We want to add a small welding positioner to the range: a table that turns and tilts a pipe, flange or valve under a torch. The buyers build automatic welding stations and fit our unit into them, with their own torch stand, welder and emergency stop. They'll take about 300 a year if it costs us no more than €1,500 to make.

It carries 300 kg with the table level and 150 kg with it upright. The data sheet will promise 420 N m about the tilt axis, machine included, and 150 N m about the table's axis. The table is 500 mm across, takes M12 clamp bolts, and turns endlessly both ways at 0.2 to 2.5 rpm. It tilts from level to upright and stays put with the power off. Tilt gets changed a few times a shift, and nobody should have to push harder than 200 N. We also supply a 300 mm three-jaw chuck for 100 to 250 mm work, holding 120 kg by itself on a level table. It fits by three M8 screws on a 120 mm circle and a 150 mm register, because customers swap chucks. Leave an 80 mm way through the middle for pipe ends and purge hoses. Upright, 750 mm work must swing clear. Level, the table face can't be above 700 mm. Keep it under 135 kg with the chuck and inside 800 x 800 mm, foot switch and loose cables aside. It bolts down with M12.

Supply is single-phase 220 V. The operator needs a foot switch, a timed run and a contact that starts the welder. Up to 300 A comes back through the work while it turns, and it mustn't ruin the bearings. Expect spatter and grinding dust. We have sheet-metal, welding, machining, grinding, gear-cutting, plastics and coating departments, and regular suppliers for castings, forgings, mouldings, springs, heat treatment and electrics.

# The design

**What the ratings leave for the work**

The tilt axis is the hard one. I put the table face 146 mm from it, to leave room for a spindle and its bearings. Upright, the faceplate (19 kg at 140 mm) and chuck (12 kg at about 165 mm) already ask 45 N m, and I allow 55 N m for the whole head. Of the 420 N m, 365 N m is left for the work: 365 / (150 × 9.81) = 248 mm, so 150 kg may have its centre about 100 mm in front of the table. About the table's own axis, the same 150 kg at 100 mm off centre asks 147 N m.

The height follows from two limits. Work of 375 mm radius must clear the floor, and a level table may stand at 700 mm at most, which puts the tilt axis between 375 and 554 mm. I take 454 mm, so the table stands at 600 mm. The skids reach 295 mm in front of the axis. Upright work with its centre at 248 mm is still over them, so the machine doesn't tip even before it is bolted down.

**Two sides or one**

A single column would leave the front more open, but with 300 kg hanging about 220 mm to its side it would take 650 N m on one pivot. I use two uprights, 472 mm apart, with the head hung between them on 35 mm trunnions. Each upright is a 6 mm plate with both edges bent up to 28 mm. A flat plate as stiff sideways would have to be about 14 mm thick and would add some 6 kg a side, nearly all of the mass margin. Each is welded to a 60 × 60 × 4 skid with 13 mm anchor holes, and two 25 mm tie rods join the sides.

The trunnions turn only by hand, so sintered bronze bushes will do. Even if half the load and the full tooth force added up to 5.5 kN on one bush, that is 5500 / (35 × 25) = 6 MPa, against about 10 MPa for sintered bronze in slow motion.

**Tilting without a second motor**

A powered tilt means another gearmotor, drive and limit switches for something used a few times a shift. The €1,500 decides against it. A handwheel turns a single-start worm against a sector of a 124-tooth, module 2 wheel: 31 turns for 90 degrees. At an estimated 36% efficiency the grip asks 420 / (124 × 0.36 × 0.063) = 150 N. The lead angle is 4.4 degrees, so the worm holds the head as long as friction in the mesh stays above about 0.073.

The tooth force is 420 / 0.124 = 3.4 kN. It runs along the worm shaft into one of two thrust ball bearings, one on each face of the upper block. The worm is hardened 42CrMo4. The sector can be ductile iron, since it moves slowly; bronze would cost more and gain little here. M10 screws hold both blocks through 12 mm holes, so the worm can be pushed into mesh again as it wears. Two screw heads on the sector meet a block on the right upright, 1 degree outside the range.

Vibration could make the worm slip, and the work would swing down. A hand lever under the upper block therefore clamps the shaft with a brass tip. Even without friction in the mesh it has to hold only 420 / 124 = 3.4 N m. With a friction of 0.1 at the tip and at the bush opposite, that takes 3.4 / (2 × 0.1 × 0.010) = 1,700 N. The M8 thread gives this at about 1,700 × 0.2 × 0.008 = 2.7 N m, some 50 N near the end of the lever.

**Turning the table**

A pipe end must pass through, so the spindle is hollow with a 90 mm bore. A 10 mm wall brings the bearing seats to 110 mm, which suits two thin taper roller bearings, 110 × 150 × 25, opposed in one cast housing.

A 1,800 rpm motor needs 720:1 to give 2.5 rpm. I split it into a bought 12:1 right-angle gearbox and a 60-tooth, module 3 worm wheel round the spindle. A spur gear as last stage would be more efficient, but off-centre work could drive it backwards and it would need a brake. The worm's 4.3 degrees should hold the table without one. This wheel runs under power for hours, so here I do pay for bronze.

The 220 W motor gives 1.17 N m. Through the gears that is 1.17 × 12 × 0.80 × 60 × 0.42 = 283 N m running. From rest, with the drive limited to 2 A (1.8 N m) and poorer efficiencies, it is 1.8 × 12 × 0.60 × 60 × 0.33 = 257 N m. Both figures rest on estimated efficiencies, against 150 N m needed.

With gearbox and motor in line with the worm, the motor would end 64 + 56 + 180 = 300 mm from the tilt axis, and with the table upright it would stand above the 250 mm rim, where the table no longer shields it from spatter. The right-angle gearbox hangs it under the head instead.

**The head and the table**

The head is a welded box: 12 mm top plate, 15 mm end plates and 6 mm walls, all laser-cut. It is faced and bored after welding, because the spindle seat, worm guide and trunnion bores must agree with each other. At 300 a year, sand castings suit the bearing housing, spindle, worm wheel, sector, handwheel and chuck body. Dies would not pay back.

The faceplate is 13 mm steel. With 300 kg on three clamps at the slot ends, each puts 981 N at 118 mm from the spindle flange. Over a strip 160 mm wide that is 116 N m / 4,507 mm³ = 26 MPa, against a yield point of 235 MPa.

The chuck is a scroll type, turned by two levers on a ring behind it. It needs no loose key. The jaws grip 80 to 210 mm from outside, and up to 280 mm when turned end for end.

**Keeping 300 A out of the bearings**

A copper-graphite brush presses on the underside of the faceplate at 233 mm radius. Its inner edge runs at 220 mm, and the washer of an M12 bolt at the end of a slot reaches 210 mm. A laminate plate insulates the holder from the head. A clamp on the work itself would wind up its cable, since the table turns endlessly.

**Wiring**

The control box hangs on the left upright, which saves a pedestal and keeps the floor space down. It stands 118 mm off the upright on welded spacers, because upright work reaches 375 mm from the table's axis. With the box 85 mm closer, work over about 295 mm radius would cover part of the panel, and the foot switch can't stop a timed run. Here the box begins 378 mm from that axis, and the stop button is at 456 mm. It holds the speed drive, a 24 V transformer, the timer and two relays, one of which closes a free contact for the welder. The foot switch runs on 24 V. The motor cable hangs in a loop behind the upright, long enough for the whole tilt, and no cable crosses the table's axis.

**Building it and looking after it**

Each side is welded, coated and fitted with its pivot boss. The head gets its sector and trunnions, then the spindle. The table worm is shimmed in its own housing on the bench and slid into mesh under the top plate. The sides close onto the head and tie rods; tilt worm, clamp lever, handwheel, faceplate, chuck and box follow. In service, both worms are reset by loosening four screws each, and the table worm has a grease nipple that is reached through the cover.

**Check against the brief**

- Load, 300 kg level and 150 kg upright: to be tested with a proof load. The faceplate and pivot bushes carry it by calculation; the spindle, uprights and welds are not worked out here, and have to be before release.
- 420 N m tilt: to be tested. I estimate 400 MPa on the iron flanks. Work that is also 100 mm off centre must have its centre within about 80 mm of the table, because the moment then peaks part-way through the tilt.
- 150 N m turning: to be tested. I calculate 257 N m from rest, on estimated efficiencies.
- Speed: 2.5 rpm met. At 0.2 rpm the motor runs at 144 rpm without an encoder, so steadiness is to be tested.
- Endless turning both ways: met.
- Level to upright: met, with 1 degree over at each end. Holding with power off, under vibration: to be tested, with the hand clamp open and closed. If the worm slips while the clamp is open, the work swings down, so the operator must close it after every tilt. That can be forgotten, so the hazard stays open: unless the worm proves to hold by itself, its shaft needs a brake that closes on its own.
- Hand force: 150 N estimated against 200 N; to be tested.
- Table 500 mm with 14 mm slots for M12: met.
- Chuck range, three M8 on 120 mm and 150 mm register: met.
- 120 kg in the chuck, level: to be tested. Tilted, work that hangs out by more than 40 N m must be bolted through the slots or rest on a steady.
- Way through: met, 90 mm, of which the insulation in the bore may take 5 mm a side. A pipe that reaches more than about 320 mm behind the tilt axis meets a tie rod at some angles.
- 750 mm work upright: met; in front of the table the right skid is the nearest thing, at 438 mm radius. The control box begins 378 mm from the table's axis, so even the largest work leaves the panel free.
- Table height: met, 600 mm.
- Mass: met as drawn, 122.4 kg with chuck. All that is still to be added has the other 12.6 kg to fit in.
- Floor space: met, about 768 × 672 mm.
- M12 anchors, 220 V supply, foot switch, timed run and welder contact: met.
- 300 A return: missed. The brush path avoids the bearings, but the table isn't insulated from the earthed frame, so the welder's own return must stay unearthed. I can't leave that to the buyer's wiring: the faceplate must be insulated from the spindle, at its screws and in the bore too, and the joint's stiffness tested. The chuck rests on the heads of those screws, so they must sit deeper, under insulation. The plate is 11 mm thick there: a 6 mm screw head, its 1.6 mm washer and 2 mm of insulation would leave 1.4 mm of steel. The plate's thickness, its screws and the insulation have to be worked out together. The brush carries 300 / 8 = 37.5 A/cm², more than the 25 or so usual for copper-graphite in continuous use, so a larger or second brush has to be worked out and its heating is to be tested.
- Dust: missed. The spindle has a lip seal, but the tilt gearing is open and greased and will need cleaning. A sheet-steel guard with wipers for the teeth must cover the worm and the mesh, to keep out grit and fingers; carried round the whole sector, it would hit the clamp bolts under an upright table. Its ends and wipers have to be worked out: the teeth pass about 1 mm above both blocks, but at either end of the tilt they stop 26 mm past the mesh and leave a gap of some 15 mm over one block. The rear plate also leaves 14 mm open beside the gearbox and some 20 mm at its rounded corners, which needs a closing plate. The control box has 18 louvres without filters, and grinding dust conducts: it needs filters, or a closed lid with the heat worked out.
- €1,500: not costed. Castings, bought parts and shop hours must be priced first.

The red stop button latches and cuts the drive, but it is a small panel button. The emergency stop stays with the buyer's station; the box has no input for it, so it must cut this machine's 220 V supply.

The model that follows has neither the faceplate's insulation nor the guard over the tilt gearing, nor the dust protection for the head and box, nor the larger or second brush. I won't release it until all of these are in.

design.py (build123d, millimetres) builds the pieces and their assembly, and ends with product, the parts list, where each made piece names the folder of its shop programs. Its other words: bodies: what moves as one, the first standing still; joins: how the copies of a body hold; joints: a tree, each at 0 in the pose drawn; holds_by: the pair that keeps a setting, or hand, or load; stops: copies that meet at the end of a range; couples: gears, screws, belts and cables; cables: drawn only; order: each copy with the way it comes from, and how far; show: about six seconds of the product at work; comes_out: pulls right out; carries: the load of its use; yearly: how many are made in a year; spec: the ratings, loads, sizes and flows of such a product; drives: what moves each axis; tools: tool points with their payload; unit: two parts of one bought reducer or screw. Part 1 of 3:

FILE: design.py
"""Two-axis welding positioner for 300 kg, with a 500 mm faceplate and a 300 mm welding chuck."""

from math import asin, cos, degrees, hypot, pi, radians, sin, sqrt, tan

from build123d import *


TILT, TABLE_TURN, CHUCK_TURN, LEVER_TURN = 47.5, 50, 35, 70

# Metric threads: pitch, tap drill, clearance hole
PITCH = {4: 0.7, 5: 0.8, 6: 1, 8: 1.25, 10: 1.5, 16: 2}
CORE = {4: 3.3, 5: 4.2, 6: 5, 8: 6.8, 10: 8.5, 16: 14}
CLEAR = {4: 4.5, 5: 5.5, 6: 6.6, 8: 9, 10: 11, 16: 17.5}
HEAD_D = {4: 7, 5: 8.5, 6: 10, 8: 13, 10: 16, 16: 24}  # ISO 4762
COUNTERBORE = {6: 11, 8: 15, 10: 18}  # DIN 974
LOCK_WASHER = {4: (4.3, 8, 0.5), 6: (6.4, 11, 0.7), 8: (8.4, 15, 0.8)}  # DIN 6798 A, pressed flat
WASHER = {4: (4.3, 9, 0.8), 5: (5.3, 10, 1), 6: (6.4, 12, 1.6), 8: (8.4, 16, 1.6), 10: (10.5, 20, 2), 16: (17, 30, 3)}  # ISO 7089
WIDE_WASHER, SPRING_WASHER = (6.6, 22, 2), {10: (10.2, 18, 2.2), 16: (16.2, 27.4, 3.5)}  # DIN 440; DIN 127, pressed flat
SINK_D = 13.5  # for ISO 10642 M6
LEAD_IN = 0.6

# Skids
TUBE, TUBE_WALL, TUBE_R = 60, 4, 6
SKID_X, SKID_FRONT, SKID_L = 250, -295, 645
PAD_L, PAD_T, ANCHOR_D = 58, 5, 13
SKID_Y, SKID_TOP, ANCHOR_Y = SKID_FRONT + SKID_L / 2, PAD_T + TUBE, (SKID_L - PAD_L) / 2

# Uprights: channels that lean forward; sizes across and along the channel, from the tilt axis
AXIS_Z, UPRIGHT_X, LEAN = 454, 236, 15
UPRIGHT_T, UPRIGHT_BEND, FLANGE, FLANGE_R = 6, 7.5, 28, 14
UPRIGHT_FRONT, UPRIGHT_REAR, UPRIGHT_TOP, FRONT_TOP, CROWN_Y = -80, 170, 61, 20, -30
OUTER_X = UPRIGHT_X + UPRIGHT_T
ROD_D, ROD_TAP, ROD_Y, ROD_Z = 25, 32, (57, 215), 123

# Tilt pivots
BOSS_D, BOSS_T, BOSS_SPIGOT, BOSS_IN = 100, 14, 70, 10
BOSS_PCD, BOSS_HOLE_TURN = 88, 60
PIVOT_D, PIVOT_BUSH = 35, (35, 41, 25, 47, 2.5)  # bush: bore, outside, length, flange, its thickness
PIVOT_SHIM = (35.2, 45, 1.4)  # DIN 988, a pack of 0.5 to 2.5: the right one centres the sector on its worm, the left one leaves 0.2 of play
TRUNNION_FLANGE, TRUNNION_T, TRUNNION_PILOT, TRUNNION_PCD, TRUNNION_TAP, TRUNNION_SEAT = 84, 13, 48, 64, 22, 4.5
DIAL_D, DIAL_T, DIAL_X = 80, 3, OUTER_X + BOSS_T + 1
TICK_W, TICK_DEPTH, TICK_STEP, TICK_SPAN, TICK_SHORT, TICK_LONG = 0.6, 0.3, 5, (-30, 150), 6, 10
INDEX_FROM, INDEX_TO, INDEX_W = 41, 47, 1

# Head: x along the tilt axis, v across the table, w along the spindle
HEAD_LEFT, HEAD_RIGHT, HEAD_V, HEAD_TOP, HEAD_BOTTOM = -215, 181, 120, 75, -48
END_T, TOP_T, WALL_T, FRONT_BOTTOM = 15, 12, 6, -18
INNER_LEFT, INNER_RIGHT, TOP_UNDER = HEAD_LEFT + END_T, HEAD_RIGHT - END_T, HEAD_TOP - TOP_T
TRAY_T, TRAY_GAP, TRAY_SCREW_V, TRAY_TAP, TRAY_BORE = 2, 1, 90, 11, 96
TRAY_SCREWS = [(x, v) for x in (HEAD_LEFT + END_T / 2, HEAD_RIGHT - END_T / 2) for v in (-TRAY_SCREW_V, TRAY_SCREW_V)]
TOOLING_HOLES = [(x, v) for x in (-180, 146) for v in (-90, 90)]  # they hold the welded head on the mill
SPINDLE_X, TABLE_W = 18, 146

# Worm gears: single start, right hand. The hardened, polished worms lie in throated wheels and touch them along lines
PRESSURE, BACKLASH = 20, 0.12


class WormGear:
    """Normal module, the wheel's teeth, face width and outside diameter, the worm's pitch diameter and length."""

    def __init__(self, module, teeth, face, outside, worm_d, length):
        self.module, self.teeth, self.face, self.outside, self.worm_d, self.length = module, teeth, face, outside, worm_d, length
        self.helix = degrees(asin(module / worm_d))
        self.lead = pi * module / cos(radians(self.helix))
        self.wheel_r = teeth * self.lead / 2 / pi
        self.centres, self.throat_r = self.wheel_r + worm_d / 2, worm_d / 2 - module


TILT_GEAR = WormGear(2, 124, 16, 256, 26, 40)  # 4.4 degrees of lead lock it; 420 N m press the iron flanks with about 400 MPa, and ask 150 N at the grip
TABLE_GEAR = WormGear(3, 60, 22, 191, 40, 50)  # 160 N m press the bronze flanks with about 240 MPa

# Tilt sector and its stops
SECTOR_T, SECTOR_TOP, SECTOR_HUB_R, SECTOR_PLAIN_R = 40, 6, 48, 116
SECTOR_GASHES, SECTOR_RECESS, SECTOR_SEAT, STOP_TAP = 40, 6, 26, 23
SECTOR_SCREWS, SECTOR_DOWEL, DOWEL_L = [(-50, -32), (50, -32)], (57, -10), 55
STOP_R, STOP_ANGLE, STOP_W, STOP_T, OVERTRAVEL = 92, -45, 20, 12, 1

# Tilt drive; s runs along the shaft from the point of mesh
SHAFT_X, SHAFT_RISE, SHAFT_D = 202, 20, 20
BLOCK_S, BLOCK_T, BLOCK_H, BLOCK_NOSE, BLOCK_CHAMFER, BLOCK_SCREW, BLOCK_TAP = (-58, 72), 28, 44, 18, 10, 13, 14
BLOCK_HOLE, BLOCK_RAMP = 12, (6, 15, 12)  # room to set the backlash; the ramp under the sector's teeth: depth, length, where it ends
LOWER_BUSH, BUSH_OVERSIZE = (20, 28, 25), 0.045  # ISO 2795 bushes are s7 outside
UPPER_BUSH, THRUST_BEARING, THRUST_RACE, END_PLAY = (20, 24, 25), (20, 35, 10), 2.7, 0.05  # 51104
SHAFT_COLLAR, SHAFT_NUT, SHAFT_PITCH, SHAFT_THREAD = (30, 8), (32, 9.6), 1, (94, 108)  # GUK M20 x 1
SHAFT_NECK_D, SHAFT_END_D, SHAFT_TAP = 18, 15, 16
CLAMP_STUD, CLAMP_TIP, CLAMP_HUB, CLAMP_ARM, CLAMP_GAP = 20, (6, 3), (18, 22), (10, 63), 0.2  # M8 hand lever on the upper block, drawn released
WHEEL_S, HANDWHEEL_D, RIM_W, RIM_T, SPOKE_W, SPOKE_T, SPOKES = 238, 155, 15, 11, 17, 9, 3
HUB_D, HUB_FROM, HUB_TO, GRIP_R, GRIP_BOSS_D, GRIP_BOSS, DRAFT = 36, -20, 10, 63, 20, (-5, 10), 3
GRIP_L, GRIP_D, GRIP_NECK, GRIP_COLLAR, GRIP_FLATS, GRIP_STUD = 80, 18, 14, (16, 16), 14, 18
KEY_W, KEY_L, KEY_DEPTH, KEY_HUB = 5, 25, 3, 2.3  # DIN 6885 A 5 x 5
HUB_KEY_S = WHEEL_S + (HUB_FROM + HUB_TO) / 2

# Spindle, in w
TABLE_T, BORE_D, SEAT_D, NOSE_D, NOSE_H = 13, 90, 110, 100, 4
TABLE_UNDER = TABLE_W - TABLE_T
SPINDLE_FLANGE, SPINDLE_FLANGE_T, SEAL_D, SPINDLE_END = 160, 12, 125, -46
MAIN_BEARING, UPPER_W, LOWER_W = (110, 150, 25, 20), 79, 40  # 32922: bore, outside, width, cup width
HOUSING_D, HOUSING_FROM, HOUSING_TO, HOUSING_BORE = 170, 17, 118, 140
HOUSING_FLANGE, HOUSING_FLANGE_T, HOUSING_PCD, HOUSING_SEAT, SEAL_T = 210, 16, 192, HEAD_TOP - 1, 12
WORM_W, WHEEL_HUB_D, WHEEL_SHIM = -5, 136, (110.2, 140, 1)  # DIN 988, chosen to centre the wheel's throat on its worm
WHEEL_FROM, WHEEL_TO = -20, LOWER_W - MAIN_BEARING[2] - WHEEL_SHIM[2]
MAIN_KEY, MAIN_KEY_DEPTH, MAIN_KEY_HUB, MAIN_KEY_W = (16, 10, 32), 6, 4.3, -4  # DIN 6885 A 16 x 10; its seat also takes the tab washer
NUT_PITCH, NUT_D, NUT_T, TAB_T, TAB_W, RELIEF_W, RELIEF_D = 2, 145, 19, 1.75, 14, 4, 107  # KM22 and MB22

# Drive worm and its housing, from the point of mesh
WORM_X = SPINDLE_X - TABLE_GEAR.centres
FRONT_BEARING, REAR_BEARING, COLLAR_D, REAR_CUP_V = (20, 47, 15.25, 12), (15, 35, 11.75, 10), (26, 21), 56  # 30204, 30202
CUP_SHIM = (40, 46.9, 3)  # a pack of 2 to 3.5: it sets the end play, and keeps the cap clear of the 30204's cage
WORM_END_D, WORM_END = 14, 120
CASE_X, CASE_HALF, CASE_DROP, CASE_RELIEF_R, CASE_STEP, CASE_BORE, CASE_RECESS = (-42, 34), 64, 40, 98, 42, 29, (56, 3.5)
CASE_SCREWS, CASE_TAP, GEARBOX_SEAT = [(x, v) for x in (-30, -2) for v in (-45, 45)], 16, 20
GUIDE_X, GUIDE_DEPTH, GUIDE_PLAY, GUIDE_CORNER, MESH_TRAVEL = (-61, 45), 1, 0.15, 9, 3  # the housing slides under the top plate to set the backlash
CAP_W, CAP_T, CAP_R, CAP_TAP, CAP_SCREWS = 54, 4, 6, 10, [(x, y) for x in (-21, 21) for y in (-21, 21)]
NIPPLE_X, NIPPLE_TAP, NIPPLE_HOLE = -14, 8, 16

GEARBOX_W, GEARBOX_R, GEARBOX_CENTRES, GEARBOX_PCD, GEARBOX_DROP, GEARBOX_RATIO, GEARBOX_TAP = 56, 37.5, 30, 65, 54, 12, 12
GEARBOX_BACK, GEARBOX_SPIGOT, SLEEVE_D, SLEEVE_L, QUILL_D = 52, (55, 2.5), 25, 63, 24
GEARBOX_V, GEARBOX_NOTCH = CASE_HALF + GEARBOX_W / 2, (-66, 41, 41)  # the rear plate stands clear of it
MOTOR_FLANGE, MOTOR_FLANGE_T, MOTOR_PCD, MOTOR_D, MOTOR_L, MOTOR_SHAFT, MOTOR_PILOT = 90, 10, 104, 88, 180, 15, 83
MOTOR_X = WORM_X - GEARBOX_CENTRES

# Faceplate
TABLE_D, RIM_CHAMFER, SLOT_W, SLOT_FROM, SLOT_TO = 500, 1, 14, 100, 198
RING_D, RING_DEPTH = (200, 300, 400), 0.5
TABLE_PCD, TABLE_SCREWS, RECESS = 133, 9, 2

# Chuck; z from the table's face
CHUCK_D, CHUCK_BORE, CHUCK_HUB, CHUCK_PCD, CHUCK_SCREW_TURN = 300, 100, 150, 120, 60
CHUCK_FACE, GUIDE_TOP, GUIDE_W, GUIDE_SLOPE, RIM_FROM, COUNTERBORE_D, SCREW_SEAT = 33, 38, 56, 30, 17, 15, 23
OILER_R, OILER_D, OILER_L = 98, 10, 5
POCKET_D, POCKET_Z, SLOT_FLOOR, NECK_W, JAW_PLAY = 278, 27.2, 22.8, 13, 0.1
SCROLL_D, SCROLL_BACK, SCROLL_FACE, RIB_H = 274, 11, 23, 4
SCROLL_PITCH, RIB_W, RIB_FROM, ARCS_A_TURN, RIB_ARCS = 12, 5.8, 81, 12, 51
CLIP_T, CLIP_GROOVE, CLIP_D, CLIP_PLAY = 4, 145, 170, 0.15  # DIN 471 150
LEVER_R, LEVER_W, LEVER_T, LEVER_CORNER = 233, 25, 8, 3
LEVER_BORE, LEVER_PCD, LEVER_SCREW_TURN, LEVER_TAP, LEVER_DRILL = 220, 246, 45, 8, 9.5
JAW_R, JAW_L, JAW_W, JAW_STEP, JAW_LOW, JAW_TOP, JAW_BEVEL = 50, 94, 19, 35, 51, 69, 2.8
JAW_HOLES, JAW_TAP, JAW_RANGE = (49, 71), 10, (40, 105)
JAW_EDGE = 1
SERRATIONS, SERRATION_DEPTH = range(42, 67, 3), 1.3
MARK_D, MARK_STEP, JAW_MARK, SLOT_MARK_R = 2, 3, (84, 45), 145  # one, two or three dots pair each jaw with its slot

# Welding return, on the front of the head
BRUSH_R, BRUSH_ANGLE, BRUSH = 233, 45, (32, 25, 55)  # it lies along its track, outside the washers of M12 bolts in the slots
HOLDER_WALL, HOLDER_FROM, HOLDER_TO, HOLDER_EAR, HOLDER_SCREWS = 3, 45, 115, 35, [(28, 52), (28, 65)]
INSULATOR_X, INSULATOR_L, INSULATOR_FROM, INSULATOR_TO, INSULATOR_T, INSULATOR_SCREW = -158, 72, 18, 72, 10, (22, 29)
BRACKET_T, BRACKET_SCREW_X = 4, (-186, -170)
SPRING_D, SPRING_WIRE, SPRING_FREE, SPRING_BRIDGE = 18, 1.5, 75, 15
SPRING_L = TABLE_UNDER - BRUSH[2] - HOLDER_FROM - HOLDER_WALL
LUG_AT, LEAD_D, LEADS = (-164, -70, 292), 7, [(-12, -8), (12, -8), (12, 8)]  # 16 mm2 each

# Control box; origin at its lower front corner on the machine's side
BOX_AT, BOX_W, BOX_D, BOX_H, SHEET, RELIEF = (-360, -77, 178), 122, 280, 234, 1.2, 3  # far enough out that 750 mm work leaves the panel free
LIP, LIP_FROM, LOW_LIP, TOP_LIP, VISOR = 24, 175, 16, 20, 14
PANEL_X, COLUMN, ROWS, KNOB_Z, TIMER_Z = -62, 33, (200, 155), 110, 41
SWITCH_HOLE, SOCKET_HOLE, POT_HOLE, TIMER_HOLE, STUD_HOLE, PILOT_HOLE = 12.2, 16.2, 8.2, 45, 4, 3.3
SCALE_R, SCALE_TICK, SCALE_STEP, SCALE_SPAN = 17, 4, 15, (-45, 225)
SIDE_SCREWS, TOP_SCREWS = [(14, 208), (266, 208), (34, 9), (246, 9)], [(-12, 38), (-12, 242)]
LOUVRE, LOUVRE_Y, LOUVRE_Z, LOUVRE_PITCH, LOUVRES = (76, 13, 5), (103, 212), 42, 19, 9
HANDLE_X, HANDLE_SPAN, HANDLE_L, HANDLE_W, HANDLE_H, HANDLE_FOOT = -64, 120, 142, 25, 40, 14
SPACER_D, SPACER_TAP, SPACERS = 16, 18, [(60, 210), (197, 210), (93, 85), (230, 85)]
SOCKETS, FUSE_AT, GLAND_AT = [(-60, 130), (-60, 95), (-60, 60)], (-60, 185), (-88, 28)
DRIVE_AT, DRIVE_SIZE, DRIVE_HOLES = (175, 146), (130, 96, 50), [(x, y) for x in (-71, 71) for y in (-32, 32)]
RELAYS_AT, RELAY_HOLES, RELAY_SOCKET = [(170, 62), (170, 31)], [(-29.5, 0), (29.5, 0)], (72, 23, 31)  # PYF08A
TRANSFORMER_AT, TRANSFORMER, TRANSFORMER_HOLES = (62, 114), (20, 48, 42), [(0, -30), (0, 30)]  # EI 48
EARTH_AT, EARTH_BAR, EARTH_HOLES, EARTH_WAYS, LID_STUD = (252, 58), (9, 56, 9), [(0, -34), (0, 34)], 7, (-95, 200)
STUDS = [(y + dy, z + dz) for (y, z), holes in ((DRIVE_AT, DRIVE_HOLES), *[(at, RELAY_HOLES) for at in RELAYS_AT], (TRANSFORMER_AT, TRANSFORMER_HOLES), (EARTH_AT, EARTH_HOLES)) for dy, dz in holes]
FOOT_T = 1.5
PEDAL_AT, PEDAL_TURN, PEDAL = (-587, -15, 0), -15, (63, 100, 27)
MAINS_PLUG_AT = (-335, 470, 0)

UP, DOWN = (Align.CENTER, Align.CENTER, Align.MIN), (Align.CENTER, Align.CENTER, Align.MAX)


def polar(r, angle):
    return r * cos(radians(angle)), r * sin(radians(angle))


def circle_of(pcd, count, first=0):
    return [polar(pcd / 2, first + 360 * k / count) for k in range(count)]


def chamfered(profile):
    """The corners (diameter, z) of a turned outline; a third number chamfers that corner."""
    corners = []
    for k, (d, z, *size) in enumerate(profile):
        here = Vector(d / 2, z)
        sides = [Vector(p[0] / 2, p[1]) for p in (profile[k - 1], profile[(k + 1) % len(profile)])]
        corners += [here + (side - here).normalized() * size[0] for side in sides] if size else [here]
    return [(2 * p.X, p.Y) for p in corners]


def section(profile):
    """The half section of a turned piece, to be revolved about Z."""
    return Face(Wire.make_polygon([(d / 2, 0, z) for d, z in chamfered(profile)]))


def tapped(d, depth):
    """A blind tapped hole downward from each current location, drilled three pitches deeper."""
    Cylinder(d / 2, depth, align=DOWN, mode=Mode.SUBTRACT)
    Cylinder(CORE[d] / 2, depth + 3 * PITCH[d], align=DOWN, mode=Mode.SUBTRACT)


def lead_in(d):
    """A chamfer on the mouth of a bore, downward from each current location."""
    Cone(d / 2, d / 2 + LEAD_IN, LEAD_IN, align=DOWN, mode=Mode.SUBTRACT)


def keyseat(d, z, width, depth, length):
    """A round-ended keyseat on the +X side of a shaft."""
    with BuildSketch(Plane.YZ.offset(d / 2 - depth)) as slot:
        with Locations((0, z)):
            SlotOverall(length, width, rotation=90)
    extrude(slot.sketch, amount=depth, dir=(1, 0, 0), mode=Mode.SUBTRACT)


def dots(count):
    """A row of drilled points along Y, downward from each current location."""
    with GridLocations(0, MARK_STEP, 1, count):
        Cone(0, MARK_D / 2, MARK_D / 2, align=DOWN, mode=Mode.SUBTRACT)


def flank(gear, z, depth, side):
    """The point of the wheel's flank, z off its middle, that the worm touches this far from its own axis."""
    r, lean, rise = hypot(depth, z), tan(radians(PRESSURE)), gear.lead / 2 / pi
    along = side * (gear.lead / 4 + BACKLASH / 2 - (r - gear.worm_d / 2) * lean) + rise * asin(z / r)
    contact = (depth - gear.worm_d / 2) / (side * lean * depth / r + rise * z / r ** 2)
    return Vector(gear.centres - depth, contact, z).rotate(Axis.Z, degrees((along - contact) / gear.wheel_r))


def gash(gear):
    """One tooth space of a throated wheel, on +X about z = 0, as a hob of the worm's size leaves it."""
    sections = []
    for z in [(gear.face + 0.2) * k / 4 for k in range(-2, 3)]:
        root = sqrt((gear.worm_d / 2 + 1.25 * gear.module) ** 2 - z ** 2)
        left, right = [[flank(gear, z, root - k * gear.module, side) for k in (0, 1.2, 2.4)] for side in (-1, 1)]
        bottom = Vector(gear.centres - root - 0.05, (left[0].Y + right[0].Y) / 2, z)
        sections.append(Wire([Edge.make_three_point_arc(*left), Edge.make_line(left[2], right[2]), Edge.make_three_point_arc(*right[::-1]), Edge.make_three_point_arc(right[0], bottom, left[0])]))
    return Solid.make_loft(sections)


def worm_blank(gear):
    tip = gear.worm_d + 2 * gear.module
    return [(tip, -gear.length / 2, gear.module), (tip, gear.length / 2, gear.module)]


def worm_grooves(gear):
    """The turns of a worm's groove, which lies on +X at z = 0."""
    pitch_r = gear.worm_d / 2
    low, high = [(r, gear.lead / 4 + (r - pitch_r) * tan(radians(PRESSURE))) for r in (pitch_r - 1.25 * gear.module, pitch_r + gear.module + 0.5)]
    groove = Face(Wire.make_polygon([(r, 0, z * way) for (r, z), way in ((low, -1), (high, -1), (high, 1), (low, 1))]))
    turn = Solid.sweep(groove, Edge.make_helix(gear.lead, gear.lead, pitch_r), is_frenet=True)
    count = int(gear.length / 2 / gear.lead + 1.5)
    return [turn.moved(Location((0, 0, k * gear.lead))) for k in range(-count, count)]


# Frame


def make_skid():
    with BuildPart() as skid:
        with BuildSketch(Plane.XZ):
            RectangleRounded(TUBE, TUBE, TUBE_R)
            RectangleRounded(TUBE - 2 * TUBE_WALL, TUBE - 2 * TUBE_WALL, TUBE_R - TUBE_WALL, mode=Mode.SUBTRACT)
        extrude(amount=SKID_L / 2, both=True)
        with BuildSketch(Plane.YZ):
            Trapezoid(SKID_L + 2, TUBE + 2, 45)
        extrude(amount=TUBE, both=True, mode=Mode.INTERSECT)
        with Locations((0, -ANCHOR_Y, 0), (0, ANCHOR_Y, 0)):
            Cylinder(ANCHOR_D / 2, TUBE, align=DOWN, mode=Mode.SUBTRACT)
    return skid.part


def make_foot_pad():
    with BuildPart() as pad:
        with BuildSketch():
            RectangleRounded(TUBE, PAD_L, 2)
            Circle(ANCHOR_D / 2, mode=Mode.SUBTRACT)
        extrude(amount=PAD_T)
    return pad.part


def leaning(y, z):
    """A place on the side of the machine, across and along the upright."""
    p = Vector(y, z - AXIS_Z).rotate(Axis.Z, -LEAN)
    return p.X, p.Y


def level(across, z):
    """How far along the upright the height z lies."""
    return (z - AXIS_Z - across * sin(radians(LEAN))) / cos(radians(LEAN))


MESH = SHAFT_RISE - 90
SHAFT = Location(Plane((SHAFT_X, polar(TILT_GEAR.centres, MESH)[0], AXIS_Z + polar(TILT_GEAR.centres, MESH)[1]), x_dir=(1, 0, 0), z_dir=(0, *polar(1, SHAFT_RISE))))
BLOCK_SCREWS = [tuple((SHAFT * Pos(0, side * BLOCK_SCREW, s)).position)[1:] for s in BLOCK_S for side in (-1, 1)]
BOSS_SCREWS = [(y, AXIS_Z + z) for y, z in circle_of(BOSS_PCD, 4, BOSS_HOLE_TURN)]
SPACER_SCREWS = [(BOX_AT[1] + y, BOX_AT[2] + z) for y, z in SPACERS]
UPRIGHT_HOLES = [(0, AXIS_Z, BOSS_SPIGOT + 0.4), *[(y, ROD_Z, CLEAR[16]) for y in ROD_Y], *[(y, z, CLEAR[6]) for y, z in BOSS_SCREWS]]
WEB_FRONT, WEB_REAR = UPRIGHT_FRONT + UPRIGHT_T + UPRIGHT_BEND, UPRIGHT_REAR - UPRIGHT_T - UPRIGHT_BEND
REAR_TOP = level(WEB_REAR, AXIS_Z + UPRIGHT_TOP)
WEB = [(WEB_FRONT, level(WEB_FRONT, SKID_TOP)), (WEB_REAR, level(WEB_REAR, SKID_TOP)), (WEB_REAR, REAR_TOP), leaning(CROWN_Y, AXIS_Z + UPRIGHT_TOP), (WEB_FRONT, FRONT_TOP)]
FLANGES = [(WEB_FRONT, -1, level(UPRIGHT_FRONT, SKID_TOP), FRONT_TOP), (WEB_REAR, 1, level(WEB_REAR, SKID_TOP), REAR_TOP)]  # root, side, foot, top


def upright(holes):
    outside = UPRIGHT_BEND + UPRIGHT_T
    with BuildPart() as channel:
        with BuildSketch():
            Polygon(*WEB, align=None)
            for y, z, d in holes:
                with Locations(leaning(y, z)):
                    Circle(d / 2, mode=Mode.SUBTRACT)
        extrude(amount=UPRIGHT_T)
        for root, side, foot, top in FLANGES:
            with BuildSketch(Plane.XZ.offset(-top)):
                with Locations((root, outside)):
                    Circle(outside)
                    Circle(UPRIGHT_BEND, mode=Mode.SUBTRACT)
                with Locations((root + side * outside / 2, outside / 2)):
                    Rectangle(outside, outside, mode=Mode.INTERSECT)
            extrude(amount=top - foot)
            with BuildSketch(Plane.YZ.offset(root + side * UPRIGHT_BEND)) as flange:
                with Locations((foot, outside)):
                    Rectangle(top - foot, FLANGE - outside, align=Align.MIN)
                fillet(flange.vertices().group_by(Axis.Y)[-1].sort_by(Axis.X)[-1], FLANGE_R)
            extrude(amount=side * UPRIGHT_T)
    return channel.part


def make_right_upright():
    return upright(UPRIGHT_HOLES + [(y, z, BLOCK_HOLE) for y, z in BLOCK_SCREWS])


def make_left_upright():
    return mirror(upright(UPRIGHT_HOLES), Plane.YZ)


def make_stop_block():
    with BuildPart() as block:
        Box(STOP_W, STOP_W, STOP_T, align=UP)
    return block.part


TIE_ROD = [(0, -UPRIGHT_X), (ROD_D, -UPRIGHT_X, 0.5), (ROD_D, UPRIGHT_X, 0.5), (0, UPRIGHT_X)]


def make_tie_rod():
    with BuildPart() as rod:
        revolve(section(TIE_ROD), Axis.Z)
        with Locations(Plane.XY.offset(UPRIGHT_X), -Plane.XY.offset(-UPRIGHT_X)):
            tapped(16, ROD_TAP)
    return rod.part


BOSS = [(PIVOT_BUSH[1], -BOSS_IN, 1), (BOSS_SPIGOT, -BOSS_IN, 1), (BOSS_SPIGOT, 0), (BOSS_D, 0, 0.5), (BOSS_D, BOSS_T, 1.5), (PIVOT_BUSH[1], BOSS_T, 0.5)]


def make_pivot_boss():
    with BuildPart() as boss:
        revolve(section(BOSS), Axis.Z)
        with Locations(*circle_of(BOSS_PCD, 4, BOSS_HOLE_TURN)):
            Hole(6 / 2)
        with BuildSketch(Plane.XY.offset(BOSS_T)):  # index mark for the dial
            with Locations((0, (INDEX_FROM + INDEX_TO) / 2)):
                SlotCenterToCenter(INDEX_TO - INDEX_FROM, INDEX_W, rotation=90)
        extrude(amount=-TICK_DEPTH, mode=Mode.SUBTRACT)
    return boss.part


JOURNAL_D, JOURNAL_END = PIVOT_D - 0.06, DIAL_X + HEAD_LEFT
TRUNNION = [(0, -TRUNNION_PILOT), (PIVOT_D - 0.03, -TRUNNION_PILOT, 1), (PIVOT_D - 0.03, 0), (TRUNNION_FLANGE, 0, 0.5), (TRUNNION_FLANGE, TRUNNION_T, 0.5), (JOURNAL_D, TRUNNION_T), (JOURNAL_D, JOURNAL_END, 1), (0, JOURNAL_END)]
TRUNNION_SCREWS = circle_of(TRUNNION_PCD, 4, 45)


def make_trunnion():
    with BuildPart() as trunnion:
        revolve(section(TRUNNION), Axis.Z)
        with Locations((0, 0, TRUNNION_T)), Locations(*TRUNNION_SCREWS):
            CounterBoreHole(CLEAR[8] / 2, COUNTERBORE[8] / 2, TRUNNION_T - TRUNNION_SEAT)
        with Locations((0, 0, JOURNAL_END)):
            tapped(10, TRUNNION_TAP)
    return trunnion.part


DIAL_TICKS = [(a, DIAL_D / 2 - 1 - (TICK_SHORT if a % (2 * TICK_STEP) else TICK_LONG), DIAL_D / 2 - 1) for a in range(TICK_SPAN[0], TICK_SPAN[1] + 1, TICK_STEP)]
SPEED_TICKS = [(a, SCALE_R, SCALE_R + SCALE_TICK) for a in range(SCALE_SPAN[0], SCALE_SPAN[1] + 1, SCALE_STEP)]


def ticks(marks, plane):
    with BuildSketch(plane) as scale_marks:
        for angle, inner, outer in marks:
            with Locations(polar((inner + outer) / 2, angle)):
                Rectangle(outer - inner, TICK_W, rotation=angle)
    return scale_marks.sketch


def make_pivot_cap():
    with BuildPart() as cap:
        Cylinder(DIAL_D / 2, DIAL_T, align=UP)
        Hole(CLEAR[10] / 2)
    return cap.part


def make_angle_dial():
    with BuildPart() as dial:
        add(make_pivot_cap())
        extrude(ticks(DIAL_TICKS, Plane.XY.offset(DIAL_T)), amount=-TICK_DEPTH, mode=Mode.SUBTRACT)
    return dial.part


# Tilt drive

BLOCK_FOOT = UPRIGHT_X - SHAFT_X


def tilt_block(bore):
    with BuildPart() as block:
        with BuildSketch() as outline:
            with Locations((-BLOCK_NOSE, 0)):
                Rectangle(BLOCK_NOSE + BLOCK_FOOT, BLOCK_H, align=(Align.MIN, Align.CENTER))
            chamfer(outline.vertices().group_by(Axis.X)[0], BLOCK_CHAMFER)
            Circle(bore / 2, mode=Mode.SUBTRACT)
        extrude(amount=BLOCK_T / 2, both=True)
        with Locations(Plane.XY.offset(BLOCK_T / 2), -Plane.XY.offset(-BLOCK_T / 2)):
            lead_in(bore)
        with Locations(Plane.YZ.offset(BLOCK_FOOT)), Locations((-BLOCK_SCREW, 0), (BLOCK_SCREW, 0)):
            tapped(10, BLOCK_TAP)
    return block.part


def make_upper_tilt_block():
    with BuildPart() as block:
        add(tilt_block(UPPER_BUSH[1]))
        with Locations(Location((0, BLOCK_H / 2, 0), (-90, 0, 0))):  # for the clamp lever
            Cylinder(8 / 2, BLOCK_H / 2, align=DOWN, mode=Mode.SUBTRACT)
    return block.part


RAMP = [(-BLOCK_H / 2, BLOCK_T / 2 - BLOCK_RAMP[1]), (BLOCK_RAMP[0] - BLOCK_H / 2, BLOCK_T / 2), (-BLOCK_H / 2, BLOCK_T / 2)]


def make_lower_tilt_block():
    with BuildPart() as block:
        add(tilt_block(LOWER_BUSH[1]))
        with BuildSketch(Plane.YZ.offset(BLOCK_RAMP[2])):
            Polygon(*RAMP, align=None)
        extrude(amount=BLOCK_RAMP[2] + BLOCK_NOSE, dir=(-1, 0, 0), mode=Mode.SUBTRACT)
    return block.part


STOP_OFFSET = degrees(asin((STOP_W + HEAD_D[10]) / 2 / STOP_R)) + OVERTRAVEL
STOP_SCREWS = [polar(STOP_R, STOP_ANGLE + STOP_OFFSET), polar(STOP_R, STOP_ANGLE - 90 - STOP_OFFSET)]


THROAT_Z, TOOTH_STEP = SHAFT_X - HEAD_RIGHT, 360 / TILT_GEAR.teeth
BAND_MIDDLE, BAND_ARC = MESH - 45, (SECTOR_GASHES - 1) * TOOTH_STEP  # the worm stands at the middle of the teeth when the table is half tilted
BAND_FROM, BAND_TO = THROAT_Z - TILT_GEAR.face / 2, THROAT_Z + TILT_GEAR.face / 2
SECTOR = [(PIVOT_D, 0), (2 * SECTOR_PLAIN_R, 0), (2 * SECTOR_PLAIN_R, BAND_FROM), (TILT_GEAR.outside, BAND_FROM), (TILT_GEAR.outside, BAND_TO), (2 * SECTOR_PLAIN_R, BAND_TO), (2 * SECTOR_PLAIN_R, SECTOR_T),
          (TRUNNION_FLANGE + 2, SECTOR_T), (TRUNNION_FLANGE + 2, SECTOR_T - SECTOR_RECESS), (PIVOT_D, SECTOR_T - SECTOR_RECESS, LEAD_IN)]


def sector_outline(radius):
    with BuildSketch() as outline:
        Circle(radius)
        with Locations((0, SECTOR_TOP)):
            Rectangle(3 * radius, 2 * radius, align=(Align.CENTER, Align.MIN), mode=Mode.SUBTRACT)
        Circle(SECTOR_HUB_R)
        fillet(outline.vertices().filter_by(lambda v: abs(Vector(v).length - SECTOR_HUB_R) < 0.01 and abs(v.Y - SECTOR_TOP) < 0.01), 12)
    return outline.sketch


def band_outline(radius):
    with BuildSketch() as band:
        Circle(radius)
        Polygon((0, 0), *[polar(3 * radius, BAND_MIDDLE + k * BAND_ARC / 2) for k in (-1, 0, 1)], align=None, mode=Mode.INTERSECT)
    return band.sketch


def make_tilt_sector():
    with BuildPart() as sector:
        extrude(sector_outline(SECTOR_PLAIN_R), amount=SECTOR_T, dir=(0, 0, 1))
        extrude(Pos(0, 0, BAND_FROM) * band_outline(TILT_GEAR.outside / 2), amount=TILT_GEAR.face, dir=(0, 0, 1))  # the teeth stand on a band beyond the rim
        with Locations((0, 0, SECTOR_T)):
            CounterBoreHole(PIVOT_D / 2, TRUNNION_FLANGE / 2 + 1, SECTOR_RECESS)
            with Locations(*TRUNNION_SCREWS):
                Hole(CLEAR[8] / 2)
            with Locations(*SECTOR_SCREWS):
                CounterBoreHole(CLEAR[10] / 2, COUNTERBORE[10] / 2, SECTOR_T - SECTOR_SEAT)
            with Locations(SECTOR_DOWEL):
                Hole(10 / 2)
            with Locations(*STOP_SCREWS):
                Hole(CORE[10] / 2)
                Hole(10 / 2, STOP_TAP)
        with Locations((0, 0, SECTOR_T - SECTOR_RECESS)):
            lead_in(PIVOT_D)
        with Locations((0, 0, THROAT_Z)):
            Torus(TILT_GEAR.centres, TILT_GEAR.throat_r, mode=Mode.SUBTRACT)
            with PolarLocations(0, SECTOR_GASHES, BAND_MIDDLE - BAND_ARC / 2, BAND_ARC, endpoint=True):
                add(gash(TILT_GEAR), mode=Mode.SUBTRACT)
    return sector.part


SHAFT_FROM, SHAFT_SHOULDER, SHAFT_TO, CENTRE_HOLE = BLOCK_S[0] - BLOCK_T / 2, WHEEL_S + HUB_FROM, WHEEL_S + HUB_TO - 0.5, 5
CENTRE_DEPTH, SHAFT_JOURNAL = CENTRE_HOLE / 2 / tan(radians(30)), SHAFT_D - 0.03
COLLAR_S, NUT_S = [BLOCK_S[1] + side * (BLOCK_T / 2 + THRUST_BEARING[2] + END_PLAY / 2) for side in (-1, 1)]
TILT_WORM = [(0, SHAFT_FROM + CENTRE_DEPTH), (CENTRE_HOLE, SHAFT_FROM), (SHAFT_JOURNAL, SHAFT_FROM, 1), (SHAFT_JOURNAL, -TILT_GEAR.length / 2), *worm_blank(TILT_GEAR), (SHAFT_D, TILT_GEAR.length / 2),
             (SHAFT_D, COLLAR_S - SHAFT_COLLAR[1]), (SHAFT_COLLAR[0], COLLAR_S - SHAFT_COLLAR[1]), (SHAFT_COLLAR[0], COLLAR_S, 0.5), (SHAFT_JOURNAL, COLLAR_S), (SHAFT_JOURNAL, SHAFT_THREAD[0]),
             (SHAFT_D, SHAFT_THREAD[0]), (SHAFT_D, SHAFT_THREAD[1] - 1), (SHAFT_NECK_D, SHAFT_THREAD[1]), (SHAFT_NECK_D, SHAFT_SHOULDER), (SHAFT_END_D - 0.03, SHAFT_SHOULDER), (SHAFT_END_D - 0.03, SHAFT_TO, 0.5), (0, SHAFT_TO)]
TILT_WORM_TURN = 270 - TILT_GEAR.teeth * (TILT + BAND_MIDDLE - MESH)


def make_tilt_worm():
    with BuildPart() as worm:
        revolve(section(TILT_WORM), Axis.Z)
        for groove in worm_grooves(TILT_GEAR):
            add(groove, mode=Mode.SUBTRACT)
        keyseat(SHAFT_END_D, HUB_KEY_S, KEY_W, KEY_DEPTH, KEY_L)
        with Locations((0, 0, SHAFT_TO)):
            tapped(6, SHAFT_TAP)
    return worm.part


def handwheel_casting(stock=0):
    """The wheel as it parts at z = 0, with stock on the faces that are machined."""
    outer, inner, shrink = HANDWHEEL_D / 2 + stock, HANDWHEEL_D / 2 - RIM_T, 2 * tan(radians(DRAFT))
    edge = outer - bool(stock) * shrink * RIM_W / 4
    with BuildPart() as wheel:
        with BuildSketch(Plane.XZ):
            with BuildLine():
                band = Polyline((inner + RIM_W / 2, -RIM_W / 2), (edge, -RIM_W / 2), (outer, 0), (edge, RIM_W / 2), (inner + RIM_W / 2, RIM_W / 2))
                ThreePointArc(band @ 1, (inner, 0), band @ 0)
            make_face()
        revolve(axis=Axis.Z)
        for k in range(SPOKES):
            with BuildSketch(Plane.YZ.rotated((0, 0, 360 * k / SPOKES))):
                Ellipse(SPOKE_W / 2, SPOKE_T / 2)
            extrude(amount=inner + RIM_T / 2)
        for x, d, (low, high) in ((0, HUB_D, (HUB_FROM - stock, HUB_TO + stock)), (GRIP_R, GRIP_BOSS_D, (GRIP_BOSS[0], GRIP_BOSS[1] + stock))):
            revolve(Pos(x, 0, 0) * section([(0, low), (d + shrink * low, low), (d, 0), (d - shrink * high, high), (0, high)]), Axis((x, 0, 0), (0, 0, 1)))
    return wheel.part


def make_handwheel():
    with BuildPart() as wheel:
        add(handwheel_casting())
        Hole(SHAFT_END_D / 2)
        with Locations(-Plane.XY.offset(HUB_FROM)):
            lead_in(SHAFT_END_D)
        Box(SHAFT_END_D / 2 + KEY_HUB, KEY_W, HANDWHEEL_D, align=(Align.MIN, Align.CENTER, Align.CENTER), mode=Mode.SUBTRACT)
        with Locations((GRIP_R, 0)):
            Hole(8 / 2)
    return wheel.part


# Head

HOUSING_SCREWS = circle_of(HOUSING_PCD, 6, 30)
GEARBOX_HOLES = circle_of(GEARBOX_PCD, 4)
GEARBOX_SCREWS = GEARBOX_HOLES[1:]  # the worm wheel passes in front of the fourth hole
INSULATOR_SCREWS = [(INSULATOR_X + side * INSULATOR_SCREW[0], INSULATOR_SCREW[1]) for side in (-1, 1)]
BRACKET_H, BRACKET_W = INSULATOR_TO - HOLDER_FROM, (INSULATOR_TO + HOLDER_FROM) / 2
BRACKET_SCREWS = [(x, BRACKET_W) for x in BRACKET_SCREW_X]


def between(x0, x1, y0, y1, mode=Mode.ADD):
    with Locations((x0, y0)):
        Rectangle(x1 - x0, y1 - y0, align=Align.MIN, mode=mode)


def make_top_plate():
    with BuildPart() as plate:
        with BuildSketch():
            between(INNER_LEFT, INNER_RIGHT, -HEAD_V, HEAD_V)
            with Locations((WORM_X, 0)), Locations(*CASE_SCREWS):
                SlotCenterToCenter(MESH_TRAVEL, CLEAR[8], mode=Mode.SUBTRACT)
            with Locations(*TOOLING_HOLES):
                Circle(CLEAR[6] / 2, mode=Mode.SUBTRACT)
        extrude(amount=TOP_T)
        with BuildSketch() as guide:  # its walls take the worm's thrust
            between(WORM_X + GUIDE_X[0], WORM_X + GUIDE_X[1], -CASE_HALF - GUIDE_PLAY / 2, CASE_HALF + GUIDE_PLAY / 2)
            fillet(guide.vertices(), GUIDE_CORNER)
        extrude(amount=GUIDE_DEPTH, mode=Mode.SUBTRACT)
        with Locations((SPINDLE_X, 0, TOP_T)):
            CounterBoreHole(HOUSING_D / 2, HOUSING_FLANGE / 2 + 1, HEAD_TOP - HOUSING_SEAT)
            with Locations(*HOUSING_SCREWS):
                Hole(8 / 2)
        with Locations((SPINDLE_X, 0, HOUSING_SEAT - TOP_UNDER)):
            lead_in(HOUSING_D)
    return plate.part


def make_left_end_plate():
    with BuildPart() as plate:
        with BuildSketch():
            between(-HEAD_V, HEAD_V, HEAD_BOTTOM, HEAD_TOP)
        extrude(amount=END_T)
        Hole(PIVOT_D / 2)
        with Locations((0, 0, END_T)):
            lead_in(PIVOT_D)
        with Locations(*TRUNNION_SCREWS):
            Hole(8 / 2)
        with Locations(Plane.XZ.offset(-HEAD_BOTTOM)), Locations((-TRAY_SCREW_V, END_T / 2), (TRAY_SCREW_V, END_T / 2)):
            tapped(5, TRAY_TAP)
    return plate.part


def make_right_end_plate():
    with BuildPart() as plate:
        add(make_left_end_plate())
        with Locations(*SECTOR_SCREWS, SECTOR_DOWEL):
            Hole(10 / 2)
    return plate.part


def make_front_plate():
    with BuildPart() as plate:
        with BuildSketch():
            between(INNER_LEFT, INNER_RIGHT, FRONT_BOTTOM, TOP_UNDER)
        extrude(amount=WALL_T)
        with Locations(*INSULATOR_SCREWS):
            Hole(6 / 2)
    return plate.part


def make_rear_plate():
    with BuildPart() as plate:
        with BuildSketch() as wall:
            between(INNER_LEFT, INNER_RIGHT, HEAD_BOTTOM, TOP_UNDER)
            between(WORM_X + GEARBOX_NOTCH[0], WORM_X + GEARBOX_NOTCH[1], HEAD_BOTTOM, WORM_W + GEARBOX_NOTCH[2], Mode.SUBTRACT)
            fillet(wall.vertices().group_by(Axis.Y)[1], WALL_T)
        extrude(amount=WALL_T)
    return plate.part


TRAY_ROOT, TRAY_LIP = -HEAD_V + 2 * TRAY_T, FRONT_BOTTOM - TRAY_GAP - HEAD_BOTTOM + TRAY_T


def tray_floor():
    with BuildSketch() as floor:
        between(HEAD_LEFT, HEAD_RIGHT, TRAY_ROOT, HEAD_V)
        with Locations((MOTOR_X, GEARBOX_V)):  # the motor passes here
            RectangleRounded(MOTOR_FLANGE + 6, MOTOR_FLANGE + 6, 5, mode=Mode.SUBTRACT)
        with Locations((SPINDLE_X, 0)):
            Circle(TRAY_BORE / 2, mode=Mode.SUBTRACT)
        with Locations((WORM_X + NIPPLE_X, 0)):  # for the grease gun
            Circle(NIPPLE_HOLE / 2, mode=Mode.SUBTRACT)
        with Locations(*TRAY_SCREWS):
            Circle(CLEAR[5] / 2, mode=Mode.SUBTRACT)
    return floor.sketch


def make_head_cover():
    with BuildPart() as cover:
        extrude(tray_floor(), amount=TRAY_T)
        with BuildSketch(Plane.YZ.offset(INNER_LEFT + TRAY_GAP)):
            with Locations((TRAY_ROOT, 2 * TRAY_T)):
                Circle(2 * TRAY_T)
                Circle(TRAY_T, mode=Mode.SUBTRACT)
                Rectangle(2 * TRAY_T, 2 * TRAY_T, align=Align.MAX, mode=Mode.INTERSECT)
            between(-HEAD_V, -HEAD_V + TRAY_T, 2 * TRAY_T, TRAY_LIP)
        extrude(amount=INNER_RIGHT - INNER_LEFT - 2 * TRAY_GAP)
    return cover.part


# Spindle and its drive

CUP_D, HOUSING_PILOT = MAIN_BEARING[1], HOUSING_D - 0.12
CUP_SEAT, REAR_CUP_SEAT, FLANGE_TOP = CUP_D - 0.04, REAR_BEARING[1] - 0.03, HOUSING_SEAT + HOUSING_FLANGE_T  # N7
HOUSING = [(CUP_SEAT, HOUSING_FROM, 1), (HOUSING_PILOT, HOUSING_FROM, 1), (HOUSING_PILOT, HOUSING_SEAT), (HOUSING_FLANGE, HOUSING_SEAT, 1), (HOUSING_FLANGE, FLANGE_TOP, 1),
           (HOUSING_D, FLANGE_TOP), (HOUSING_D, HOUSING_TO, 1), (CUP_SEAT, HOUSING_TO, 1), (CUP_SEAT, UPPER_W), (HOUSING_BORE, UPPER_W), (HOUSING_BORE, LOWER_W), (CUP_SEAT, LOWER_W)]


def make_bearing_housing():
    with BuildPart() as housing:
        revolve(section(HOUSING), Axis.Z)
        with Locations(*HOUSING_SCREWS):
            Hole(CLEAR[8] / 2)
    return housing.part


SHOULDER_W, FLANGE_W, RELIEF_FROM = UPPER_W + MAIN_BEARING[2], TABLE_UNDER - SPINDLE_FLANGE_T, WHEEL_FROM - 1
CONE_SEAT, WHEEL_SEAT, NOSE_PILOT = SEAT_D + 0.03, SEAT_D - 0.1, NOSE_D - 0.1  # m6, e8, e8
SPINDLE = [(BORE_D, SPINDLE_END, 1), (SEAT_D, SPINDLE_END, 1.5), (SEAT_D, RELIEF_FROM), (RELIEF_D, RELIEF_FROM), (RELIEF_D, RELIEF_FROM + RELIEF_W), (WHEEL_SEAT, RELIEF_FROM + RELIEF_W),
           (WHEEL_SEAT, WHEEL_TO - 1), (CONE_SEAT, WHEEL_TO), (CONE_SEAT, SHOULDER_W), (SEAL_D, SHOULDER_W, 1), (SEAL_D, FLANGE_W), (SPINDLE_FLANGE, FLANGE_W, 0.5), (SPINDLE_FLANGE, TABLE_UNDER, 0.5),
           (NOSE_PILOT, TABLE_UNDER), (NOSE_PILOT, TABLE_UNDER + NOSE_H - 0.5, 1), (BORE_D, TABLE_UNDER + NOSE_H - 0.5, 0.5)]
CHUCK_SCREWS = circle_of(CHUCK_PCD, 3, CHUCK_TURN - TABLE_TURN + CHUCK_SCREW_TURN)
TABLE_HOLES = circle_of(TABLE_PCD, TABLE_SCREWS, CHUCK_TURN - TABLE_TURN + CHUCK_SCREW_TURN + 180 / TABLE_SCREWS)
KEYSEAT_TO = MAIN_KEY_W + MAIN_KEY[2] / 2


def make_spindle():
    with BuildPart() as spindle:
        revolve(section(SPINDLE), Axis.Z)
        keyseat(SEAT_D, SPINDLE_END, MAIN_KEY[0], MAIN_KEY_DEPTH, 2 * (KEYSEAT_TO - SPINDLE_END))
        with Locations(*TABLE_HOLES):
            Hole(6 / 2)
    return spindle.part


HUB_UNDER, HUB_OVER, HALF_FACE = WHEEL_FROM - WORM_W, WHEEL_TO - WORM_W, TABLE_GEAR.face / 2
WORM_WHEEL = [(SEAT_D, HUB_UNDER, 1), (WHEEL_HUB_D, HUB_UNDER, 0.5), (WHEEL_HUB_D, -HALF_FACE), (TABLE_GEAR.outside, -HALF_FACE), (TABLE_GEAR.outside, HALF_FACE), (WHEEL_HUB_D, HALF_FACE),
              (WHEEL_HUB_D, HUB_OVER, 0.5), (SEAT_D, HUB_OVER, 1)]

def make_worm_wheel():
    with BuildPart() as wheel:
        revolve(section(WORM_WHEEL), Axis.Z)
        Box(SEAT_D / 2 + MAIN_KEY_HUB, MAIN_KEY[0], SEAT_D, align=(Align.MIN, Align.CENTER, Align.CENTER), mode=Mode.SUBTRACT)
        Torus(TABLE_GEAR.centres, TABLE_GEAR.throat_r, mode=Mode.SUBTRACT)
        with PolarLocations(0, TABLE_GEAR.teeth):
            add(gash(TABLE_GEAR), mode=Mode.SUBTRACT)
    return wheel.part


FRONT_CUP_V, FRONT_SEAT, REAR_SEAT = CUP_SHIM[2] - CASE_HALF, FRONT_BEARING[0] + 0.012, REAR_BEARING[0] + 0.012  # m5
WORM_FROM, FRONT_COLLAR_V, REAR_COLLAR_V = FRONT_CUP_V + 1, FRONT_CUP_V + FRONT_BEARING[2], REAR_CUP_V - REAR_BEARING[2]
DRIVE_WORM = [(0, WORM_FROM), (FRONT_SEAT, WORM_FROM, 0.5), (FRONT_SEAT, FRONT_COLLAR_V), (COLLAR_D[0], FRONT_COLLAR_V), (COLLAR_D[0], -TABLE_GEAR.length / 2), *worm_blank(TABLE_GEAR),
              (COLLAR_D[1], TABLE_GEAR.length / 2), (COLLAR_D[1], REAR_COLLAR_V), (REAR_SEAT, REAR_COLLAR_V), (REAR_SEAT, REAR_CUP_V), (WORM_END_D - 0.03, REAR_CUP_V + 1), (WORM_END_D - 0.03, WORM_END, 0.5),
              (CENTRE_HOLE, WORM_END), (0, WORM_END - CENTRE_DEPTH)]
DRIVE_WORM_TURN = TABLE_GEAR.teeth * (TABLE_TURN + 180 / TABLE_GEAR.teeth - 180) % 360


def make_drive_worm():
    with BuildPart() as worm:
        revolve(section(DRIVE_WORM), Axis.Z)
        for groove in worm_grooves(TABLE_GEAR):
            add(groove, mode=Mode.SUBTRACT)
        keyseat(WORM_END_D, GEARBOX_V, KEY_W, KEY_DEPTH, KEY_L)
    return worm.part


CASE_TOP = TOP_UNDER + GUIDE_DEPTH - WORM_W


def case_outline(half):
    with BuildSketch() as outline:
        between(*CASE_X, -half, half)
        with Locations((TABLE_GEAR.centres, 0)):
            Circle(CASE_RELIEF_R, mode=Mode.SUBTRACT)
    return outline.sketch


def make_worm_housing():
    front_face, rear_face = Plane.XZ.offset(CASE_HALF), Plane((0, CASE_HALF, 0), x_dir=(1, 0, 0), z_dir=(0, 1, 0))
    with BuildPart() as housing:
        extrude(Pos(0, 0, -CASE_DROP) * case_outline(CASE_HALF), amount=CASE_DROP + CASE_TOP, dir=(0, 0, 1))
        with Locations(front_face):  # both cup seats are bored in one set-up; the front cup slides, to be set by its shim
            CounterBoreHole(CASE_BORE / 2, FRONT_BEARING[1] / 2, CASE_HALF + CASE_STEP)
            Hole(REAR_CUP_SEAT / 2, CASE_HALF + REAR_CUP_V)
            lead_in(FRONT_BEARING[1])
            with Locations(*CAP_SCREWS):
                tapped(5, CAP_TAP)
            with Locations(*GEARBOX_SCREWS):
                CounterBoreHole(CLEAR[6] / 2, COUNTERBORE[6] / 2, 2 * CASE_HALF - GEARBOX_SEAT)
        with Locations(rear_face):  # clears the gearbox's spigot, so that the worm alone centres the gearbox
            Hole(CASE_RECESS[0] / 2, CASE_RECESS[1])
        with Locations((0, 0, CASE_TOP)), Locations(*CASE_SCREWS):
            tapped(8, CASE_TAP)
        with Locations(Location((NIPPLE_X, 0, -CASE_DROP), (180, 0, 0))):
            Cylinder(6 / 2, NIPPLE_TAP, align=DOWN, mode=Mode.SUBTRACT)
            Cylinder(CORE[6] / 2, CASE_DROP, align=DOWN, mode=Mode.SUBTRACT)
    return housing.part


def make_bearing_cap():
    with BuildPart() as cap:
        with BuildSketch():
            RectangleRounded(CAP_W, CAP_W, CAP_R)
        extrude(amount=CAP_T)
        with Locations(*CAP_SCREWS):
            Hole(CLEAR[5] / 2)
    return cap.part


def make_faceplate():
    with BuildPart() as table:
        with BuildSketch():
            Circle(TABLE_D / 2)
            Circle(BORE_D / 2, mode=Mode.SUBTRACT)
            with PolarLocations((SLOT_FROM + SLOT_TO) / 2, 3):
                SlotCenterToCenter(SLOT_TO - SLOT_FROM, SLOT_W, mode=Mode.SUBTRACT)
        extrude(amount=-TABLE_T)
        chamfer(table.edges().filter_by(GeomType.CIRCLE).group_by(SortBy.RADIUS)[-1], RIM_CHAMFER)
        for d in RING_D:
            revolve(section([(d - 4 * RING_DEPTH, RING_DEPTH), (d, -RING_DEPTH), (d + 4 * RING_DEPTH, RING_DEPTH)]), Axis.Z, mode=Mode.SUBTRACT)
        Cylinder(CHUCK_HUB / 2, RECESS, align=DOWN, mode=Mode.SUBTRACT)  # centres the chuck
        with Locations((0, 0, -TABLE_T)):
            Cylinder(NOSE_D / 2, NOSE_H, align=UP, mode=Mode.SUBTRACT)  # takes the spindle's nose
        with Locations(-Plane.XY.offset(-TABLE_T)):
            lead_in(NOSE_D)
        with Locations(*CHUCK_SCREWS):
            Hole(8 / 2)
        with Locations((0, 0, -RECESS)), Locations(*TABLE_HOLES):
            CounterSinkHole(CLEAR[6] / 2, SINK_D / 2, counter_sink_angle=90)
    return table.part


def make_brush_plate():
    with BuildPart() as plate:
        with BuildSketch():
            between(INSULATOR_X - INSULATOR_L / 2, INSULATOR_X + INSULATOR_L / 2, INSULATOR_FROM, INSULATOR_TO)
        extrude(amount=INSULATOR_T)
        with Locations(*INSULATOR_SCREWS):
            Hole(CLEAR[6] / 2)
        with Locations(*BRACKET_SCREWS):
            Hole(5 / 2)
    return plate.part


# The bracket's origin is the heel of its bend, where the back of its arm meets the brush plate
ARM_R, HEEL_V = BRUSH_R - BRUSH[1] / 2 - HOLDER_WALL - BRACKET_T, HEAD_V + INSULATOR_T
HEEL_X = SPINDLE_X - (ARM_R - HEEL_V * cos(radians(BRUSH_ANGLE))) / sin(radians(BRUSH_ANGLE))
HEEL_TO_BRUSH = (ARM_R * cos(radians(BRUSH_ANGLE)) - HEEL_V) / sin(radians(BRUSH_ANGLE))
BRACKET_FOOT, BRACKET_ARM = HEEL_X - INSULATOR_X + INSULATOR_L / 2, HEEL_TO_BRUSH + HOLDER_EAR
FOOT_HOLES, ARM_HOLES = [(x - HEEL_X, 0) for x in BRACKET_SCREW_X], [(HEEL_TO_BRUSH + x, w - BRACKET_W) for x, w in HOLDER_SCREWS]


def make_brush_bracket():
    with BuildPart() as bracket:
        with BuildSketch(Plane.XZ):
            with BuildLine():
                FilletPolyline((-BRACKET_FOOT, 0), (0, 0), polar(BRACKET_ARM, BRUSH_ANGLE), radius=2 * BRACKET_T)
                offset(amount=BRACKET_T, side=Side.LEFT)
            make_face()
        extrude(amount=BRACKET_H / 2, both=True)
        with Locations(*FOOT_HOLES):
            Hole(CLEAR[5] / 2)
        with Locations(Rot(0, -BRUSH_ANGLE, 0)), Locations(*ARM_HOLES):
            Hole(4 / 2)
    return bracket.part


def make_brush_spring():
    return make_ring(SPRING_D - 2 * SPRING_WIRE, SPRING_D, SPRING_L)


# Chuck

HUB_D_CHUCK, CLIP_TOP = CHUCK_HUB - 0.11, SCROLL_BACK - CLIP_PLAY
CLIP_FLOOR = CLIP_TOP - CLIP_T
CHUCK_BODY = [(CHUCK_BORE, -RECESS, 0.5), (HUB_D_CHUCK, -RECESS, 0.5), (HUB_D_CHUCK, CLIP_FLOOR), (CLIP_GROOVE, CLIP_FLOOR), (CLIP_GROOVE, CLIP_TOP + CLIP_PLAY), (HUB_D_CHUCK, CLIP_TOP + CLIP_PLAY),
              (HUB_D_CHUCK, POCKET_Z), (POCKET_D, POCKET_Z), (POCKET_D, RIM_FROM), (CHUCK_D, RIM_FROM), (CHUCK_D, CHUCK_FACE), (CHUCK_BORE, CHUCK_FACE)]


def guideways(reach, top):
    """The three raised pads, with the slope that they are cast with."""
    lean = tan(radians(GUIDE_SLOPE))
    foot, crown = GUIDE_W / 2 + (GUIDE_TOP - CHUCK_FACE) * lean, GUIDE_W / 2 + (GUIDE_TOP - top) * lean
    with BuildPart() as pads:
        for k in range(3):
            with BuildSketch(Plane.YZ.rotated((0, 0, 120 * k))):
                Polygon((-foot, CHUCK_FACE), (foot, CHUCK_FACE), (crown, top), (-crown, top), align=None)
            extrude(amount=reach)
    return pads.part


def make_chuck_body():
    with BuildPart() as body:
        revolve(section(CHUCK_BODY), Axis.Z)
        add(guideways(CHUCK_D, GUIDE_TOP))
        Cylinder(CHUCK_D / 2, CHUCK_D, mode=Mode.INTERSECT)
        Hole(CHUCK_BORE / 2)
        for k in range(3):
            with BuildSketch(Plane.YZ.rotated((0, 0, 120 * k))):
                between(-JAW_W / 2 - 0.3, JAW_W / 2 + 0.3, SLOT_FLOOR, CHUCK_FACE + JAW_PLAY)
                between(-NECK_W / 2, NECK_W / 2, SLOT_FLOOR, GUIDE_TOP)
            extrude(amount=CHUCK_D, mode=Mode.SUBTRACT)
            with Locations(Rot(0, 0, 120 * k) * Pos(SLOT_MARK_R, 0, SLOT_FLOOR)):
                dots(k + 1)
        with Locations((0, 0, CHUCK_FACE)):
            with PolarLocations(CHUCK_PCD / 2, 3, CHUCK_SCREW_TURN):
                CounterBoreHole(CLEAR[8] / 2, COUNTERBORE_D / 2, CHUCK_FACE - SCREW_SEAT)
            with Locations(polar(OILER_R, CHUCK_SCREW_TURN)):
                Hole(OILER_D / 2)
    return body.part


SPIRAL_STEP = 360 / ARCS_A_TURN
SPIRAL_EYE = SCROLL_PITCH / ARCS_A_TURN / 2 / sin(radians(SPIRAL_STEP / 2))


def spiral_arc(k, offset=0):
    """Arc k of the rib's middle line, or of a line beside it: centre, start, middle and end."""
    centre, radius = Vector(polar(SPIRAL_EYE, (k + 0.5) * SPIRAL_STEP + 90)), RIB_FROM + offset + k * SCROLL_PITCH / ARCS_A_TURN
    return [centre] + [centre + Vector(polar(radius, (k + part) * SPIRAL_STEP)) for part in (0, 0.5, 1)]
